We need a double-acting short-stroke air cylinder for a firm that builds clamping fixtures as a supplier to a big car maker. They go through price talks every year and keep their fixtures running for years, so they want to change seals at the bench and bolt the same unit back on. Plan on 10,000 a year. Stroke is 10 mm. At 6 bar it must push 13.5 kg and pull 10 kg, lifting included, with the load running in the fixture's own guides. Their valves throttle it to 500 mm/s with 0.8 kg moving, or 120 mm/s with the full load, and it mustn't land metal on metal. Now and then the rod end sees up to 30 N sideways.

The closed rear end sits flat on the fixture. Two M5 screws run parallel to the stroke, 20 mm apart, with their heads and washers on the rod side. The rod comes out midway between them and 12 mm below their line, and ends in an M5 female thread. Both air connections are M5 and must be on the side nearest the screws, because the other sides are boxed in. Keep it within 36 mm wide, 38 mm high and 50 mm long with the rod in, and under 140 g. Air is filtered, 1 to 10 bar, from -20 to 80 °C, and it has to survive a 15 bar proof test. There's a paint line nearby: no copper or brass pieces, and no PTFE anywhere.

We're a turning and milling shop. That volume will carry a little dedicated tooling, but not much, and assembly is hand work with a bench press.

## Design

**What the fixture asks of it**

- Push: 13.5 kg weighs 132 N. I load the piston to 70% of its theoretical force, so that friction, pressure drop and acceleration have a share. That calls for about 189 N at 6 bar.
- Landing: 0.8 kg at 500 mm/s and 13.5 kg at 120 mm/s both carry about 0.1 J.
- Side load: 30 N at the nose, worst with the rod out.
- Mounting: a pull of 236 N at 10 bar acts 18 mm below the body's top edge, and the screws sit 6 mm below it. They share 236 × 18 / 6 = 708 N in steady work. A front landing, at an estimated 830 N less the air's 189 N on the rear wall, briefly brings about 1,920 N, still light for two M5 screws of class 8.8, which clamp with about 6 kN each.

**Decisions**

1. **Bore 20 mm, rod 10 mm.** The areas are 314 mm² behind and 236 mm² in front, so 6 bar gives 189 N out and 141 N back.
   - A 16 mm bore pushes only 0.7 × 121 / 9.81 = 8.6 kg.
   - A 25 mm bore with the same steps for its cap and retaining ring needs a 28 mm groove. The mounting holes lie 15.6 mm from the axis with a radius of 2.75 mm, so the groove (radius 14 mm) would break into them.

2. **One aluminium block with a blind bore.** The body is 32 × 34 × 37 mm, and the mounting holes run through it.
   - A through bore is easier to finish. But a rear cover with its own O-ring and circlip takes about 7 mm, the same as the solid rear wall, and adds pieces and a leak path.
   - The body is about 27 cm³: 73 g in aluminium. In steel it would weigh over 200 g and break the mass limit alone.

3. **The front cap is held by a circlip.** The cap needs a 22 mm seat. The first standard fine thread clear of it is M24, which would leave 0.9 mm to the mounting holes. The 23 mm circlip groove leaves 1.4 mm, and it opens with pliers.

4. **The rear air takes a corner.** With the rod in, only 1.5 mm of bore wall lies between the floor and the guide ring's groove. A 2 mm hole straight down, just in front of the floor, would reach 0.5 mm under that groove, and the ring would run over its edge.
   - So a 2.5 mm passage is drilled from the rear face along the bore's upper edge. The port's drill point opens into it.
   - A stock 5 mm ball expansion plug closes its outer end, 0.2 mm below the mounting face. At 15 bar it holds back 29 N.
   - Its opening in the bore's floor is about 2.4 mm². At 500 mm/s the air passes it at 66 m/s at most, far below the speed of sound.

5. **The front air enters round the cap.** A 2 mm hole drops into a 21 mm relief, and the cap's inner end is turned down to 19.5 mm. The piston seal is 20.4 mm across when free, so it passes the hole's edge without touching it.

6. **Two plastic bearings, one in the cap and one on the piston.** The rod runs in an acetal bush in the cap. An acetal guide ring sits at the piston's rear end. Neither needs bronze or PTFE.
   - With the rod out, their centres are 10 mm apart and the nose is 24.2 mm beyond the bush's centre. A side load of 30 N puts 30 × 24.2 / 10 = 73 N on the ring and 103 N on the bush, under 2 MPa on each.
   - Each has 0.05 mm of play. With the cap's own play, the nose can move 0.16 mm each way.

7. **The rod is riveted to the piston.** A 7 mm spigot goes through the piston's 6.8 mm web, and its end is formed into a countersink. The head stands 0.5 mm high. Even a thin M5 nut is 2.7 mm high, more than the 1.5 mm between web and bore floor. Push goes through the rod's shoulder and pull through the head. Anaerobic sealant closes the joint.

8. **Elastic rings take the landing.** A TPU cushion in each piston face stands 0.7 mm proud. Eight notches let air under it, so that the piston starts with most of its face. I estimate a peak of 830 N at 6 bar, still to be tested.

9. **The nose stands 7 mm out with the rod in.** An M5 socket head on its washer is 6 mm high, so a plate on the rod clears the screws by 1 mm.

**How each piece is made at 10,000 a year**

- Body: 6063-T6, sawn from an extruded profile, which uses one die; milled in three set-ups and anodised. The passages are drilled before the bore, while the drill is in full metal.
- Cap: 6061-T6, turned and anodised. All fitting diameters come from the first chucking, so that the rod runs true to the bore.
- Piston: 6061-T6, turned.
- Rod: 304 stainless, turned, flats milled, ground to f8.
- Bush and guide ring: acetal, each turned and bored in one chucking, since the wall sets the play.
- Cushion: TPU, from one small injection mould that serves both ends.
- Bought: nitrile piston seal, polyurethane rod seal with wiper, O-ring 19 × 1.5, circlip, and stainless plug with ball.

There are no cables or sensors. Hoses, valve and throttles belong to the fixture.

**Assembly and bench service**

1. Wash the body and clear its passages. Put in the plug and set it with the press.
2. Wet the spigot with sealant, fit the piston and rivet it.
3. Fit the piston seal, guide ring and both cushions.
4. Press the bush into the cap. Fold in the rod seal and add the O-ring.
5. Grease with a PTFE-free pneumatic grease, slide in the piston, then the cap, then the circlip.
6. Cycle at 1 bar, measure the stroke and test both chambers for leaks.

For service, vent the cylinder and take it off the fixture, because the screws' washers overlap the bore's mouth by 0.7 mm. Remove the circlip and draw out cap and rod together.

**Check against the brief**

- Stroke 10 mm: met. Under pressure it is about 10.3 mm, since the cushions give and the cap lifts by its 0.1 mm play.
- Push 13.5 kg, pull 10 kg at 6 bar: met. The loads weigh 132 N and 98 N, 70% and 69% of the theoretical forces, which leaves 56 N and 43 N for friction and pressure drop.
- 500 mm/s with 0.8 kg, 120 mm/s with full load, no metal contact: to be tested, with the cushions' life.
- Side load 30 N: met on bearing pressure, since acetal yields only near 60 MPa, or about half that at 80 °C; bush wear to be tested.
- Size: met, 32 × 34 × 44 mm with the rod in, within 36 × 38 × 50 mm.
- Mass under 140 g: met, estimated at 103 g: 73 g for the body, 18 g for the rod and 12 g for the rest.
- Rear face, screws, rod position and thread, ports on one side: met. The plug is sunk 0.2 mm, the screws are 20 mm apart, the M5 rod end is midway and 12 mm below, and both M5 ports are on top.
- 1 to 10 bar: to be tested at the low end. At 1 bar the pull is 23.6 N, against an estimated seal drag of 9 to 18 N.
- 15 bar proof: to be tested. The pressurised wall beside a mounting hole is 1.9 mm, so hoop stress is about 1.5 × 11 / 1.9 = 9 MPa.
- -20 to 80 °C: to be tested, mainly seal friction in the cold.
- No copper or brass pieces, no PTFE: met, grease included.
- Seals changed at the bench: met.
- 10,000 a year with little tooling: met, with one die and one small mould.
- Years of service and price: not shown. A cycle test must give the life of seals and rivet, and the unit cost must be worked out before the price talks.

Weak spots, the last one released for lifting only with its check valve:

- The piston's land in front of its seal is 0.9 mm thick at its root. At 10 bar it carries 160 N at a lever of about 1.6 mm, roughly 40 MPa in bending. Doubled for the groove's corner, it swings ±40 MPa; 6061-T6 bears about 95 MPa in fatigue.
- The cap's 1.6 mm collar passes every front landing into the circlip. The circlip touches about 17 mm² of the groove's wall, which then bears 830 / 17 = 49 MPa; the fatigue of circlip and groove must be worked out before release.
- The front cushion lands partly on the bush's plastic flange, at about 15 MPa, half the hot acetal's yield.
- The rod can turn freely, and without air only seal friction holds it. That friction can't hold a lifted 13.5 kg, which would drop by up to the full stroke, so before release for lifting the fixture needs a pilot-operated check valve at the port whose air carries the load, proven to hold it with the supply vented. The valve keeps air trapped, so it needs a hand release for venting before service, with the load propped. The model still lacks both the check valve and its hand release.

design.py (build123d, millimetres) builds the pieces and their assembly, and ends with product, the parts list, where each made piece names the folder of its shop programs. Its other words: bodies: what moves as one, the first standing still; joins: how the copies of a body hold; joints: a tree, each at 0 in the pose drawn; flexible: thin and springy; stops: copies that meet at the end of a range; order: each copy with the way it comes from, and how far; show: about six seconds of the product at work; stands: false if it is held, hung or bolted down; mounted: what a wall, door or bench holds; set: formed after fitting; part_of: the larger machine; yearly: how many are made in a year; spec: the ratings, loads, sizes and flows of such a product; drives: what moves each axis; tools: tool points with their payload.

FILE: design.py
"""Double-acting short-stroke air cylinder: bore 20, stroke 10, female rod thread, elastic cushions, 1 to 10 bar."""

import math

from build123d import *


# Ratings
BORE = 20  # H8, Ra 0.4, anodised and greased for life
ROD = 10
RATED_BAR, MAX_BAR, PROOF_BAR = 6, 10, 15
LOAD_SHARE = 0.7  # of the theoretical force, for a moving load
SIDE_LOAD = 30  # N at the rod's nose, at most; more needs an outside guide

# Body: the rear face is y = 0, the rod comes out at +y
WIDTH, HEIGHT, LENGTH = 32, 34, 37
DEAD_LENGTH = 27
STROKE = LENGTH - DEAD_LENGTH
BULGE = 3  # of the underside
CORNER = 0.4  # radius of the lengthwise edges
EDGE_BREAK = 0.15  # round both end faces, their mounting holes and the plug's seat
AXIS_Z = HEIGHT - 18
MOUNT_D = 5.5  # ISO 273 medium clearance for M5
MOUNT_PITCH = 20
MOUNT_Z = HEIGHT - 6
REAR_WALL = 7  # holds the plug's seat and its shoulder
CHAMFER = 0.3  # lead-in of the pieces that go into each other

# Ports and rod nose: ISO 261 M5 x 0.8
THREAD, PITCH = 5, 0.8
CORE = THREAD - PITCH
THREAD_SINK = 5.2
REAR_PORT_Y, FRONT_PORT_Y = 7, LENGTH - 7.5
PORT_THREAD, PORT_DEPTH = 5, 6.2
PORT_POINT, DRILL_POINT = 118, 140  # the rear port's point opens into the passage
PASSAGE_D, PASSAGE_L = 2.5, 8.5  # from the rear port to the bore's floor; it ends short of the guide ring
PASSAGE_Z = AXIS_Z + BORE / 2
DROP_D, DROP_Y = 2, FRONT_PORT_Y - 1  # from the front port into the relief

# Stock ball expansion plug 5 x 5.5: its seat is 5 +0.1, at least 5.3 deep, and steps down to 4.3 or less
PLUG_D, PLUG_MOUTH = 5, 1.9
PLUG_SUNK, BALL_SUNK = 0.2, 0.4  # the sleeve under the rear face, the ball under the sleeve's rim
PLUG_L, PLUG_BALL = 5.5, 4  # sold with the ball in the sleeve; drawn only as set
PLUG_RIBS, PLUG_RIB_AT, PLUG_RIB_PITCH, PLUG_RIB_DEPTH = 5, 0.9, 0.6, 0.15
SLEEVE_D = PLUG_D - 0.05  # slips into the seat
PLUG_RIB_D = PLUG_D + 0.2  # as set: the stainless ribs bite into the softer body
PLUG_SEAT = PLUG_SUNK + PLUG_L
BALL_AT = BALL_SUNK + PLUG_BALL / 2

# Rod
ROD_D = ROD - 0.02  # f8
ROD_PROUD = 7  # retracted, 1 beyond the head of an ISO 4762 M5 mounting screw on its washer
ROD_THREAD, ROD_CORE = 10, 12.5
FLATS, FLATS_L = 8, 4.5  # for an ISO 272 spanner
FLATS_LEAD = 0.45  # lifts the seal's lips off the flats
ROD_LEAD, ROD_LEAD_ANGLE = 1, 20  # passes the seal's lips
SPIGOT_HOLE = 7  # H7
SPIGOT_D = SPIGOT_HOLE - 0.03  # leaves room for anaerobic sealant
RIVET_SINK, RIVET_D, RIVET_H = 8.2, 8.6, 0.5
GUIDE_PLAY = 0.05  # on the diameter, of the rod in its bush and of the guide ring in the bore

# Piston with its cushions
PISTON_D, PISTON_L = 19.5, 8.4
LAND = 0.8  # beside a groove
GUIDE_ROOT, GUIDE_GROOVE = 18, 2.6
GUIDE_D, GUIDE_L, GUIDE_GAP = BORE - GUIDE_PLAY, 2.5, 2
SEAL_ROOT, SEAL_GROOVE = 14, 2.5  # groove of a stock pneumatic Z seal for a bore of 20
SEAL_L, SEAL_CROWN = 2.25, 0.9
FOLD_PITCH, FOLD_W, FOLD_DEPTH = 1.1, 0.4, 1.2  # the two slots that make its section a spring
SEAL_GRIP, SEAL_STRETCH = 0.2, 0.05  # a side, in the bore and on the groove's root
RECESS_D, RECESS_MOUTH, RECESS_DEPTH = 16, 15.4, 0.8  # dovetail that holds a cushion
TOOL_RADIUS = 0.2  # left in turned inside corners
CUSHION_BORE, CUSHION_PROUD = 10.6, 0.7
NOTCHES, NOTCH_W, NOTCH_DEPTH = 8, 1.5, 0.6  # let air under a cushion that lies on its stop
DRAFT = 5
GUIDE_AT = LAND  # at the rear end, as far from the bush as it can be
SEAL_AT = GUIDE_AT + GUIDE_GROOVE + LAND
PISTON_Y = REAR_WALL + CUSHION_PROUD
WEB = PISTON_L - 2 * RECESS_DEPTH
SHOULDER_Y = PISTON_Y + PISTON_L - RECESS_DEPTH
ROD_L = LENGTH + ROD_PROUD - SHOULDER_Y

# Cap seat and circlip: groove to DIN 472 for a bore of 22
SEAT_D = 22  # H8
CLIP_GROOVE_D, CLIP_GROOVE_W, CLIP_EDGE = 23, 1.1, 1.5
CLIP_T, CLIP_B, CLIP_THIN, CLIP_GAP, CLIP_LUG, CLIP_HOLE = 1, 2.4, 0.7, 4, 3, 1.3
RELIEF_D = 21  # keeps the piston seal off the front air hole on its way in
MOUTH_D, LEAD_ANGLE = 22.6, 30
GROOVE_LEAD = 0.2  # takes the O-ring past the circlip groove
CAP_Y = PISTON_Y + PISTON_L + CUSHION_PROUD + STROKE
CLIP_Y = LENGTH - CLIP_EDGE - CLIP_T

# Cap, measured from its inner face
CAP_D = SEAT_D - 0.05
CAP_SPIGOT_D, CAP_SPIGOT_L = 19.5, 3.2  # the gap round it leads the air to the piston
CAP_NOSE_D = 16.5
CAP_PLAY = 0.1  # under the circlip
ORING_BORE, ORING_CORD = 19, 1.5
ORING_ROOT, ORING_GROOVE = 19.6, 2  # 20% squeeze
CAP_LIP_BORE = 12.2
GLAND_D, GLAND_L = 14, 3.2  # groove of a stock pneumatic seal and wiper for a rod of 10
CAP_SHOULDER = CLIP_Y - CAP_PLAY - CAP_Y
ORING_AT = CAP_SPIGOT_L + LAND  # leaves a collar of 1.6, which takes the front stop's blows into the circlip
STEP_Y = CAP_Y + CAP_SPIGOT_L

# Bush: it runs from the cap's inner face to the rod seal
BUSH_SEAT, BUSH_L = 12, 6  # H7
BUSH_PRESS = 0.06
BUSH_D, BUSH_BORE = BUSH_SEAT + BUSH_PRESS, ROD_D + GUIDE_PLAY  # the bore as it is once pressed in
FLANGE_D, FLANGE_T, FLANGE_SEAT = 13.6, 1, 13.8
BARB_D, BARB_L, BARB_LAND, BARB_TIP = 12.4, 0.7, 0.15, 11.9  # holds the bush when cold has loosened it
BARB_GROOVE_D, BARB_GROOVE_W = 12.5, 0.8
GLAND_AT = BUSH_L
CAP_L = GLAND_AT + GLAND_L + LAND

# Rod seal, measured from the inner wall of its groove
LIP_END, LIP_EDGE, LIP_ROOT = 0.2, 0.6, 2.2
LIP_T, CUP_FLOOR, CUP_W = 0.25, 2.2, 0.7
LIP_GRIP, HEEL_PLAY, WAIST_PLAY = 0.2, 0.05, 0.15
WIPER_L, WIPER_T, WIPER_GRIP = 0.75, 0.3, 0.2

BOTTOM = (Align.CENTER, Align.CENTER, Align.MIN)
LOW = (Align.MIN, Align.MIN)


def tan(degrees):
    return math.tan(math.radians(degrees))


def circles_at(part, *spots):
    """The round edges of a turned piece at each (diameter, z)."""
    return [e for e in part.edges().filter_by(GeomType.CIRCLE) for d, z in spots if abs(2 * e.radius - d) < 1e-4 and abs(e.arc_center.Z - z) < 1e-4]


def body_profile():
    """The extruded section, with its crown on y = 0."""
    with BuildSketch() as profile:
        with BuildLine():
            Polyline((-WIDTH / 2, BULGE), (-WIDTH / 2, HEIGHT), (WIDTH / 2, HEIGHT), (WIDTH / 2, BULGE))
            ThreePointArc((WIDTH / 2, BULGE), (0, 0), (-WIDTH / 2, BULGE))
        make_face()
        fillet(profile.vertices(), CORNER)
    return profile.sketch


def make_body():
    bore_lead = (RELIEF_D - BORE) / 2 / tan(LEAD_ANGLE)
    mouth_lead = (MOUTH_D - SEAT_D) / 2 / tan(LEAD_ANGLE)
    groove_lead = GROOVE_LEAD / tan(LEAD_ANGLE)
    with BuildPart() as body:
        with BuildSketch(Plane.XZ):
            add(body_profile())
        extrude(amount=-LENGTH)
        chamfer([e for face in body.faces().filter_by(Axis.Y) for e in face.edges()], EDGE_BREAK)

        # Blind bore, lead-in, relief, cap seat and circlip groove
        with BuildSketch(Plane.XY.offset(AXIS_Z)):
            Polygon((0, REAR_WALL), (BORE / 2, REAR_WALL), (BORE / 2, CAP_Y - bore_lead), (RELIEF_D / 2, CAP_Y), (RELIEF_D / 2, STEP_Y),
                    (SEAT_D / 2, STEP_Y), (SEAT_D / 2, LENGTH - mouth_lead), (MOUTH_D / 2, LENGTH), (0, LENGTH), align=None)
            with Locations((0, LENGTH - CLIP_EDGE - CLIP_GROOVE_W)):
                Rectangle(CLIP_GROOVE_D / 2, CLIP_GROOVE_W, align=LOW)
                Polygon((0, -groove_lead), (SEAT_D / 2, -groove_lead), (SEAT_D / 2 + GROOVE_LEAD, 0), (0, 0), align=None)
        revolve(axis=Axis((0, 0, AXIS_Z), (0, 1, 0)), mode=Mode.SUBTRACT)

        # Mounting holes
        with Locations(Plane.XZ * Pos(0, MOUNT_Z)):
            with GridLocations(MOUNT_PITCH, 0, 2, 1):
                Hole(MOUNT_D / 2)

        # Plug seat, and behind it the rear air passage
        with Locations(Plane.XZ * Pos(0, PASSAGE_Z)):
            CounterBoreHole(PASSAGE_D / 2, PLUG_D / 2, PLUG_SEAT, PASSAGE_L)

        # Broken rims of the small holes in both end faces
        rear, *_, front = body.faces().filter_by(Plane.XZ).sort_by(Axis.Y)
        chamfer([e for wire in rear.inner_wires() + front.inner_wires() for e in wire.edges() if 2 * e.radius < BORE], EDGE_BREAK)

        # Ports
        with Locations((0, REAR_PORT_Y, HEIGHT), (0, FRONT_PORT_Y, HEIGHT)):
            CounterSinkHole(THREAD / 2, THREAD_SINK / 2, PORT_THREAD, 90)
            Hole(CORE / 2, PORT_DEPTH)
        with Locations((0, REAR_PORT_Y, HEIGHT - PORT_DEPTH)):
            Cone(0, CORE / 2, CORE / 2 / tan(PORT_POINT / 2), align=(Align.CENTER, Align.CENTER, Align.MAX), mode=Mode.SUBTRACT)

        # Front air hole
        with Locations((0, DROP_Y, HEIGHT)):
            Hole(DROP_D / 2, HEIGHT - AXIS_Z)
    return body.part


def make_plug_sleeve():
    """As set, with its ribs spread and its rim closed over the ball; z = 0 is its outer face."""
    with BuildPart() as sleeve:
        Cylinder(SLEEVE_D / 2, PLUG_L, align=BOTTOM)
        chamfer(circles_at(sleeve, (SLEEVE_D, PLUG_L)), CHAMFER)
        with Locations((0, 0, PLUG_RIB_AT)):
            Cylinder(PLUG_RIB_D / 2, PLUG_RIBS * PLUG_RIB_PITCH, align=BOTTOM)
        with BuildSketch(Plane.XZ):
            Rectangle(PLUG_MOUTH / 2, BALL_AT, align=LOW)
            with Locations(*[(PLUG_RIB_D / 2, PLUG_RIB_AT + k * PLUG_RIB_PITCH) for k in range(PLUG_RIBS + 1)]):
                RegularPolygon(PLUG_RIB_DEPTH, 4)
        revolve(axis=Axis.Z, mode=Mode.SUBTRACT)
        with Locations((0, 0, BALL_AT)):
            Sphere(PLUG_BALL / 2, mode=Mode.SUBTRACT)
    return sleeve.part


def make_plug_ball():
    with BuildPart() as ball:
        Sphere(PLUG_BALL / 2)
    return ball.part


def make_cap():
    """Rod guide; z = 0 is its inner face, the front stop."""
    with BuildPart() as cap:
        Cylinder(CAP_SPIGOT_D / 2, CAP_SPIGOT_L, align=BOTTOM)
        with Locations((0, 0, CAP_SPIGOT_L)):
            Cylinder(CAP_D / 2, CAP_SHOULDER - CAP_SPIGOT_L, align=BOTTOM)
        Cylinder(CAP_NOSE_D / 2, CAP_L, align=BOTTOM)
        with BuildSketch(Plane.XZ):
            Rectangle(FLANGE_SEAT / 2, FLANGE_T, align=LOW)
            Rectangle(BUSH_SEAT / 2, BUSH_L, align=LOW)
            with Locations((0, BUSH_L - BARB_GROOVE_W)):
                Rectangle(BARB_GROOVE_D / 2, BARB_GROOVE_W, align=LOW)
            with Locations((0, GLAND_AT)):
                Rectangle(GLAND_D / 2, GLAND_L, align=LOW)
                Rectangle(CAP_LIP_BORE / 2, GLAND_L + LAND, align=LOW)
            with Locations((ORING_ROOT / 2, ORING_AT)):
                Rectangle(ORING_CORD, ORING_GROOVE, align=LOW)
        revolve(axis=Axis.Z, mode=Mode.SUBTRACT)
        fillet(circles_at(cap, (ORING_ROOT, ORING_AT), (ORING_ROOT, ORING_AT + ORING_GROOVE), (CAP_NOSE_D, CAP_SHOULDER)), TOOL_RADIUS)
        chamfer(circles_at(cap, (CAP_SPIGOT_D, 0), (BUSH_SEAT, FLANGE_T), (CAP_NOSE_D, CAP_L), (CAP_LIP_BORE, CAP_L)), CHAMFER)
        chamfer(circles_at(cap, (CAP_D, CAP_SPIGOT_L), (FLANGE_SEAT, 0)), EDGE_BREAK)  # small, for the seat's narrow step and the cushion
    return cap.part


def make_bush():
    barb_at = BUSH_L - BARB_L
    with BuildPart() as bush:
        with BuildSketch(Plane.XZ):
            Polygon((0, 0), (BUSH_D / 2, 0), (BUSH_D / 2, barb_at), (BARB_D / 2, barb_at), (BARB_D / 2, barb_at + BARB_LAND),
                    (BARB_TIP / 2, BUSH_L), (0, BUSH_L), align=None)
        revolve(axis=Axis.Z)
        Cylinder(FLANGE_D / 2, FLANGE_T, align=BOTTOM)
        Hole(BUSH_BORE / 2)
        chamfer(circles_at(bush, (BUSH_BORE, 0)), CHAMFER)
    return bush.part


def make_rod_seal():
    """A U-cup that opens towards the air at z = 0, with a wiper lip on its heel; drawn unsqueezed."""
    inner, outer = ROD / 2, GLAND_D / 2
    middle = (inner + outer) / 2
    with BuildPart() as seal:
        with BuildSketch(Plane.XZ):
            Polygon((inner - LIP_GRIP, LIP_EDGE), (inner, LIP_END), (inner + LIP_T, LIP_END),  # inner lip
                    (middle - CUP_W / 2, CUP_FLOOR), (middle + CUP_W / 2, CUP_FLOOR),  # cup
                    (outer - LIP_T, LIP_END), (outer, LIP_END), (outer + LIP_GRIP, LIP_EDGE),  # outer lip
                    (outer, LIP_ROOT), (outer - HEEL_PLAY, GLAND_L), (middle, GLAND_L),  # heel
                    (inner - WIPER_GRIP + WIPER_T, GLAND_L + WIPER_L), (inner - WIPER_GRIP, GLAND_L + WIPER_L),  # wiper
                    (inner + WAIST_PLAY, GLAND_L), (inner + WAIST_PLAY, LIP_ROOT), align=None)
        revolve(axis=Axis.Z)
    return seal.part


def make_o_ring():
    with BuildPart() as ring:
        Torus((ORING_BORE + ORING_CORD) / 2, ORING_CORD / 2)
    return ring.part


def make_circlip():
    """Its lugs point outward, so that it clears the cap's nose; drawn sprung into its groove."""
    outer = CLIP_GROOVE_D / 2
    hole_x, hole_r = (CLIP_GAP + CLIP_LUG) / 2, (SEAT_D / 2 + outer - CLIP_B) / 2
    with BuildPart() as clip:
        with BuildSketch():
            with Locations((0, -CLIP_THIN / 2)):
                Circle(outer - CLIP_THIN / 2)
            Rectangle(CLIP_GAP + 2 * CLIP_LUG, outer, align=(Align.CENTER, Align.MIN))
            Circle(outer, mode=Mode.INTERSECT)
            Circle(outer - CLIP_B, mode=Mode.SUBTRACT)
            Rectangle(CLIP_GAP, outer, align=(Align.CENTER, Align.MIN), mode=Mode.SUBTRACT)
            with Locations(*[(side * hole_x, math.sqrt(hole_r**2 - hole_x**2)) for side in (-1, 1)]):
                Circle(CLIP_HOLE / 2, mode=Mode.SUBTRACT)  # for the pliers
        extrude(amount=CLIP_T)
    return clip.part


def make_piston():
    """z = 0 is its rear face."""
    with BuildPart() as piston:
        Cylinder(PISTON_D / 2, PISTON_L, align=BOTTOM)
        with BuildSketch(Plane.XZ):
            for root, at, width in ((GUIDE_ROOT, GUIDE_AT, GUIDE_GROOVE), (SEAL_ROOT, SEAL_AT, SEAL_GROOVE)):
                with Locations((root / 2, at)):
                    Rectangle((BORE - root) / 2, width, align=LOW)
        revolve(axis=Axis.Z, mode=Mode.SUBTRACT)
        fillet(circles_at(piston, (SEAL_ROOT, SEAL_AT), (SEAL_ROOT, SEAL_AT + SEAL_GROOVE)), TOOL_RADIUS)
        with BuildSketch(Plane.XZ) as recess:
            Polygon((0, 0), (RECESS_MOUTH / 2, 0), (RECESS_D / 2, RECESS_DEPTH), (0, RECESS_DEPTH), align=None)
            fillet(recess.vertices().sort_by(Axis.X)[-1], TOOL_RADIUS)
            mirror(about=Plane.XZ.offset(-PISTON_L / 2))
        revolve(axis=Axis.Z, mode=Mode.SUBTRACT)
        with Locations(Plane.YX.offset(-RECESS_DEPTH)):
            CounterSinkHole(SPIGOT_HOLE / 2, RIVET_SINK / 2, PISTON_L, 90)
        chamfer(circles_at(piston, (PISTON_D, 0), (PISTON_D, PISTON_L), (SPIGOT_HOLE, PISTON_L - RECESS_DEPTH)), CHAMFER)
    return piston.part


def make_piston_seal():
    """One sealing band on a folded web, which presses lightly and seals either way; drawn unsqueezed, about its middle plane."""
    inner, outer = SEAL_ROOT / 2 - SEAL_STRETCH, BORE / 2 + SEAL_GRIP
    with BuildPart() as seal:
        with BuildSketch(Plane.XZ):
            with Locations(((inner + outer) / 2, 0)):
                RectangleRounded(outer - inner, SEAL_L, SEAL_CROWN)
                with Locations(*[(side * FOLD_PITCH / 2, side * SEAL_L / 2) for side in (-1, 1)]):
                    SlotOverall(2 * FOLD_DEPTH, FOLD_W, rotation=90, mode=Mode.SUBTRACT)
        revolve(axis=Axis.Z)
    return seal.part


def make_guide_ring():
    """Split, so that it springs on and only its wall sets the play, warm or cold."""
    with BuildPart() as ring:
        Cylinder(GUIDE_D / 2, GUIDE_L, align=BOTTOM)
        Hole(GUIDE_ROOT / 2)
        chamfer(circles_at(ring, (GUIDE_D, 0), (GUIDE_D, GUIDE_L)), EDGE_BREAK)
        with Locations((0, GUIDE_D / 2, 0)):
            Box(GUIDE_GAP, GUIDE_D / 2, GUIDE_L, align=BOTTOM, mode=Mode.SUBTRACT)
    return ring.part


def make_cushion():
    """z = 0 lies on the floor of the piston's recess."""
    height = RECESS_DEPTH + CUSHION_PROUD
    with BuildPart() as cushion:
        with BuildSketch(Plane.XZ):
            Polygon((CUSHION_BORE / 2, 0), (RECESS_D / 2, 0), (RECESS_MOUTH / 2, RECESS_DEPTH), (RECESS_MOUTH / 2 - CUSHION_PROUD * tan(DRAFT), height),
                    (CUSHION_BORE / 2 + height * tan(DRAFT), height), align=None)
        revolve(axis=Axis.Z)
        with BuildSketch(Plane.XY.offset(height)):
            with PolarLocations((CUSHION_BORE + RECESS_D) / 4, NOTCHES):
                Rectangle(RECESS_D / 4, NOTCH_W)
        extrude(amount=-NOTCH_DEPTH, taper=DRAFT, mode=Mode.SUBTRACT)
    return cushion.part


def rod_blank(spigot):
    """The rod before riveting, with a plain spigot of that length; z = 0 is its shoulder."""
    with BuildPart() as rod:
        with BuildSketch(Plane.XZ):
            Polygon((0, -spigot), (SPIGOT_D / 2, -spigot), (SPIGOT_D / 2, 0), (ROD_D / 2, 0), (ROD_D / 2, ROD_L - ROD_LEAD),
                    (ROD_D / 2 - ROD_LEAD * tan(ROD_LEAD_ANGLE), ROD_L), (CORE / 2, ROD_L), (CORE / 2, ROD_L - ROD_CORE),
                    (0, ROD_L - ROD_CORE - CORE / 2 / tan(DRILL_POINT / 2)), align=None)
        revolve(axis=Axis.Z)
        chamfer(circles_at(rod, (SPIGOT_D, -spigot)), CHAMFER)
        with Locations((0, 0, ROD_L)):
            CounterSinkHole(THREAD / 2, THREAD_SINK / 2, ROD_THREAD, 90)
        with BuildSketch(Plane.XZ):
            with Locations((0, ROD_L - FLATS_L)):
                Polygon((FLATS / 2, FLATS_L), (FLATS / 2, 0), (ROD / 2 - FLATS_LEAD, 0), (ROD / 2, -FLATS_LEAD / tan(LEAD_ANGLE)), (ROD / 2, FLATS_L), align=None)
            mirror(about=Plane.YZ)
        extrude(amount=ROD, both=True, mode=Mode.SUBTRACT)
    return rod.part


def make_rod():
    with BuildPart() as rod:
        add(rod_blank(WEB))
        with BuildSketch(Plane.XZ) as head:  # riveted into the piston's countersink
            Polygon((0, -WEB - RIVET_H), (RIVET_D / 2, -WEB - RIVET_H), (RIVET_D / 2, -WEB), (RIVET_SINK / 2, -WEB),
                    (0, -WEB + RIVET_SINK / 2), align=None)
            fillet(head.vertices().group_by(Axis.Y)[0].sort_by(Axis.X)[-1], CHAMFER)
        revolve(axis=Axis.Z)
    return rod.part


def forward(y, z=AXIS_Z):
    """A round piece's place: its z runs the way the rod comes out."""
    return Location((0, y, z), (-90, 0, 0))


def backward(y):
    return Location((0, y, AXIS_Z), (90, 0, 0))


if __name__ == "__main__":
    cushion = make_cushion()
    assembly = Compound(children=[
        Location((0, 0, 0)) * make_body(),  # Body-1
        forward(PLUG_SUNK, PASSAGE_Z) * make_plug_sleeve(),  # Plug sleeve-1
        forward(PLUG_SUNK + BALL_AT, PASSAGE_Z) * make_plug_ball(),  # Plug ball-1
        forward(CAP_Y) * make_cap(),  # Cap-1
        forward(CAP_Y) * make_bush(),  # Bush-1
        forward(CAP_Y + GLAND_AT) * make_rod_seal(),  # Rod seal-1
        forward(CAP_Y + ORING_AT + ORING_GROOVE / 2) * make_o_ring(),  # O-ring-1
        forward(CLIP_Y) * make_circlip(),  # Circlip-1
        forward(SHOULDER_Y) * make_rod(),  # Rod-1
        forward(PISTON_Y) * make_piston(),  # Piston-1
        forward(PISTON_Y + SEAL_AT + SEAL_GROOVE / 2) * make_piston_seal(),  # Piston seal-1
        backward(PISTON_Y + GUIDE_AT + (GUIDE_GROOVE + GUIDE_L) / 2) * make_guide_ring(),  # Guide ring-1
        backward(PISTON_Y + RECESS_DEPTH) * cushion,  # Cushion-1
        forward(SHOULDER_Y) * cushion,  # Cushion-2
    ])

FRONT, REAR = [0, 1, 0], [0, -1, 0]
ROD_NOSE = [0, LENGTH + ROD_PROUD, AXIS_Z]
PUSH_PER_BAR, PULL_PER_BAR = math.pi * BORE**2 / 40, math.pi * (BORE**2 - ROD**2) / 40
RATED_PUSH = round(RATED_BAR * PUSH_PER_BAR, 1)
LISTED_GRAMS, LISTED_STROKE = 136, 15
PLUG = f"ball expansion plug {PLUG_D} x {PLUG_L}, stainless, sleeve with ball"
GREASE = "pneumatic grease without PTFE, NLGI 2, -20 to 80 C"

product = {
    "name": f"Short-stroke pneumatic cylinder {BORE} x {STROKE}",
    "yearly": 10000,
    "pieces": {
        "Body": {"folder": "body", "material": "aluminium 6063-T6", "finish": "anodised aluminium"},
        "Cap": {"folder": "cap", "material": "aluminium 6061-T6", "finish": "anodised aluminium"},
        "Rod": {"folder": "rod", "material": "stainless steel 304", "finish": "stainless steel", "set": True},
        "Piston": {"folder": "piston", "material": "aluminium 6061-T6", "finish": "aluminium"},
        "Bush": {"folder": "bush", "material": "acetal (POM)", "finish": "white plastic"},
        "Guide ring": {"folder": "guide_ring", "material": "acetal (POM)", "finish": "white plastic", "flexible": True},
        "Cushion": {"folder": "cushion", "material": "TPU", "finish": "#d8b04a plastic"},
        "Rod seal": {"bought": f"pneumatic rod seal with wiper {ROD} x {GLAND_D}, groove {GLAND_L}, TPU 90 Shore A", "material": "TPU", "finish": "#2a6db5 plastic", "grams": 0.2},
        "Piston seal": {"bought": f"pneumatic piston Z seal {BORE} x {SEAL_ROOT} x {SEAL_L}, groove {SEAL_GROOVE}, NBR 70 Shore A", "material": "rubber NBR",
                        "finish": "black rubber", "grams": 0.35},
        "O-ring": {"bought": f"ORING {ORING_BORE}x{ORING_CORD}", "material": "rubber NBR", "finish": "black rubber"},
        "Circlip": {"bought": "bore circlip JV 22 x 1, inverted lugs, groove 23 x 1.1", "material": "spring steel", "finish": "blackened spring steel", "grams": 1.0, "flexible": True},
        "Plug sleeve": {"bought": PLUG, "material": "stainless steel 303", "finish": "stainless steel", "grams": 0.55},
        "Plug ball": {"bought": PLUG, "material": "stainless steel 420", "finish": "stainless steel", "grams": 0.26},
    },
    "bodies": {
        "housing": ["Body-1", "Plug sleeve-1", "Plug ball-1", "Cap-1", "Bush-1", "Rod seal-1", "O-ring-1", "Circlip-1"],
        "rod": ["Rod-1", "Piston-1", "Piston seal-1", "Guide ring-1", "Cushion-1", "Cushion-2"],
    },
    "joins": [
        ["Plug sleeve-1", "Body-1", "press"],  # it slips in, and the ball then spreads it tight
        ["Bush-1", "Cap-1", "press"],
        ["Bush-1", "Cap-1", "snap"],
        ["Circlip-1", "Body-1", "snap"],
        ["Rod-1", "Piston-1", "stake"],
        ["Rod-1", "Piston-1", "glue"],  # anaerobic sealant: it seals the spigot, the rivet carries the load
        ["Guide ring-1", "Piston-1", "snap"],
        ["Cushion-1", "Piston-1", "snap"],
        ["Cushion-2", "Piston-1", "snap"],
    ],
    # The round rod also spins freely, all round and undriven; the joint holds only the driven stroke
    # The cushions give about 0.1 at 6 bar, and the cap lifts by its play, so the stroke under pressure is about 10.3
    "joints": [{"name": "Stroke", "type": "slide", "on": "housing", "moves": "rod", "at": [0, CAP_Y, AXIS_Z], "axis": FRONT, "range": [0, STROKE]}],
    "stops": [
        {"joint": "stroke", "at": 0, "between": ["Cushion-1", "Body-1"]},
        {"joint": "stroke", "at": STROKE, "between": ["Cushion-2", "Cap-1"]},
    ],
    # Supply: air at 1 to 10 bar from the machine's 5/2 valve. The rear port extends the rod (189 N at 6 bar), the front port
    # retracts it (141 N). The machine's stop button vents the supply. The cylinder has no cables, boards, brake or sensors.
    # Rated and peak are the theoretical push at 6 and 10 bar; the pull is three quarters of it
    # Top speed and full payload are separate limits: as on any such cylinder the machine's exhaust throttles keep the impact to 0.1 J,
    # which is 500 mm/s with 0.8 kg and 120 mm/s with the full payload. With the air's own work a cushion then takes 0.18 J of its 0.46
    "drives": [{"joint": "stroke", "by": ["Body-1", "Piston-1"], "rated": RATED_PUSH, "peak": round(MAX_BAR * PUSH_PER_BAR), "speed": 500}],
    # Payload is what it pushes at 6 bar, along the rod and guided by the machine; it pulls 10 kg
    "tools": [{"on": "Rod-1", "at": ROD_NOSE, "payload_kg": round(LOAD_SHARE * RATED_PUSH / 9.81, 1)}],
    "order": [
        {"put": ["Body-1"]},
        {"put": ["Plug sleeve-1", "Plug ball-1"], "from": REAR, "travel": 10},  # onto its shoulder; a press then sets it
        {"group": "piston and rod", "steps": [
            {"put": ["Rod-1"]},
            {"put": ["Piston-1"], "from": REAR, "travel": 15},
            {"put": ["Piston seal-1"], "from": REAR, "travel": 15},
            {"put": ["Guide ring-1"], "from": REAR, "travel": 10},
            {"put": ["Cushion-1"], "from": REAR, "travel": 10},
            {"put": ["Cushion-2"], "from": FRONT, "travel": 40},
        ]},
        {"group": "rod guide", "steps": [
            {"put": ["Cap-1"]},
            {"put": ["Bush-1"], "from": REAR, "travel": 10},
            {"put": ["Rod seal-1"], "from": FRONT, "travel": 10},  # folded to pass the cap's lip
            {"put": ["O-ring-1"], "from": REAR, "travel": 10},
        ]},
        {"put": ["@piston and rod"], "from": FRONT, "travel": 40, "grease": f"0.15 g on bore, piston seal and guide ring: {GREASE}"},
        {"put": ["@rod guide"], "from": FRONT, "travel": 20, "grease": f"0.05 g on rod, bush, rod seal and O-ring: {GREASE}"},
        {"put": ["Circlip-1"], "from": FRONT, "travel": 15},
    ],
    "show": [
        {"move": {"stroke": STROKE}, "seconds": 0.8},
        {"move": {"stroke": STROKE}, "seconds": 1},
        {"move": {"stroke": 0}, "seconds": 0.8},
        {"move": {"stroke": 0}, "seconds": 0.6},
        {"move": {"stroke": STROKE}, "seconds": 0.8},
        {"move": {"stroke": STROKE}, "seconds": 1},
        {"move": {"stroke": 0}, "seconds": 0.8},
    ],
    "stands": False,
    "mounted": ["Body-1"],
    "part_of": "clamping fixture",
    "spec": {
        "size": [WIDTH, LENGTH + ROD_PROUD, HEIGHT],
        "grams": round(LISTED_GRAMS * LENGTH / (DEAD_LENGTH + LISTED_STROKE)),
        "mates": [["Body-1", "M5"], ["Body-1", f"holes {MOUNT_PITCH}"], ["Rod-1", "M5"]],
        "loads": [
            {"in": "Body-1", "bar": PROOF_BAR},
            {"on": "Rod-1", "newtons": round(MAX_BAR * PUSH_PER_BAR), "way": REAR, "at": ROD_NOSE},
            {"on": "Rod-1", "newtons": round(MAX_BAR * PULL_PER_BAR), "way": FRONT, "at": ROD_NOSE},
            {"on": "Rod-1", "newtons": SIDE_LOAD, "way": [0, 0, -1], "at": ROD_NOSE},
        ],
        "work": [{"drive": "stroke", "by": "fluid", "out": "stroke", "travel": STROKE, "newtons": round(LOAD_SHARE * RATED_PUSH), "rated": RATED_PUSH}],
        "flows": [  # each port to its own chamber, and back out the same way; the valve is the machine's
            {"of": "air", "bar": MAX_BAR, "in": [0, REAR_PORT_Y, HEIGHT - 1], "out": [0, REAR_WALL + CUSHION_PROUD / 2, AXIS_Z]},
            {"of": "air", "bar": MAX_BAR, "in": [0, FRONT_PORT_Y, HEIGHT - 1], "out": [0, CAP_Y - STROKE / 2, AXIS_Z - (BORE + ROD) / 4]},
        ],
    },
}
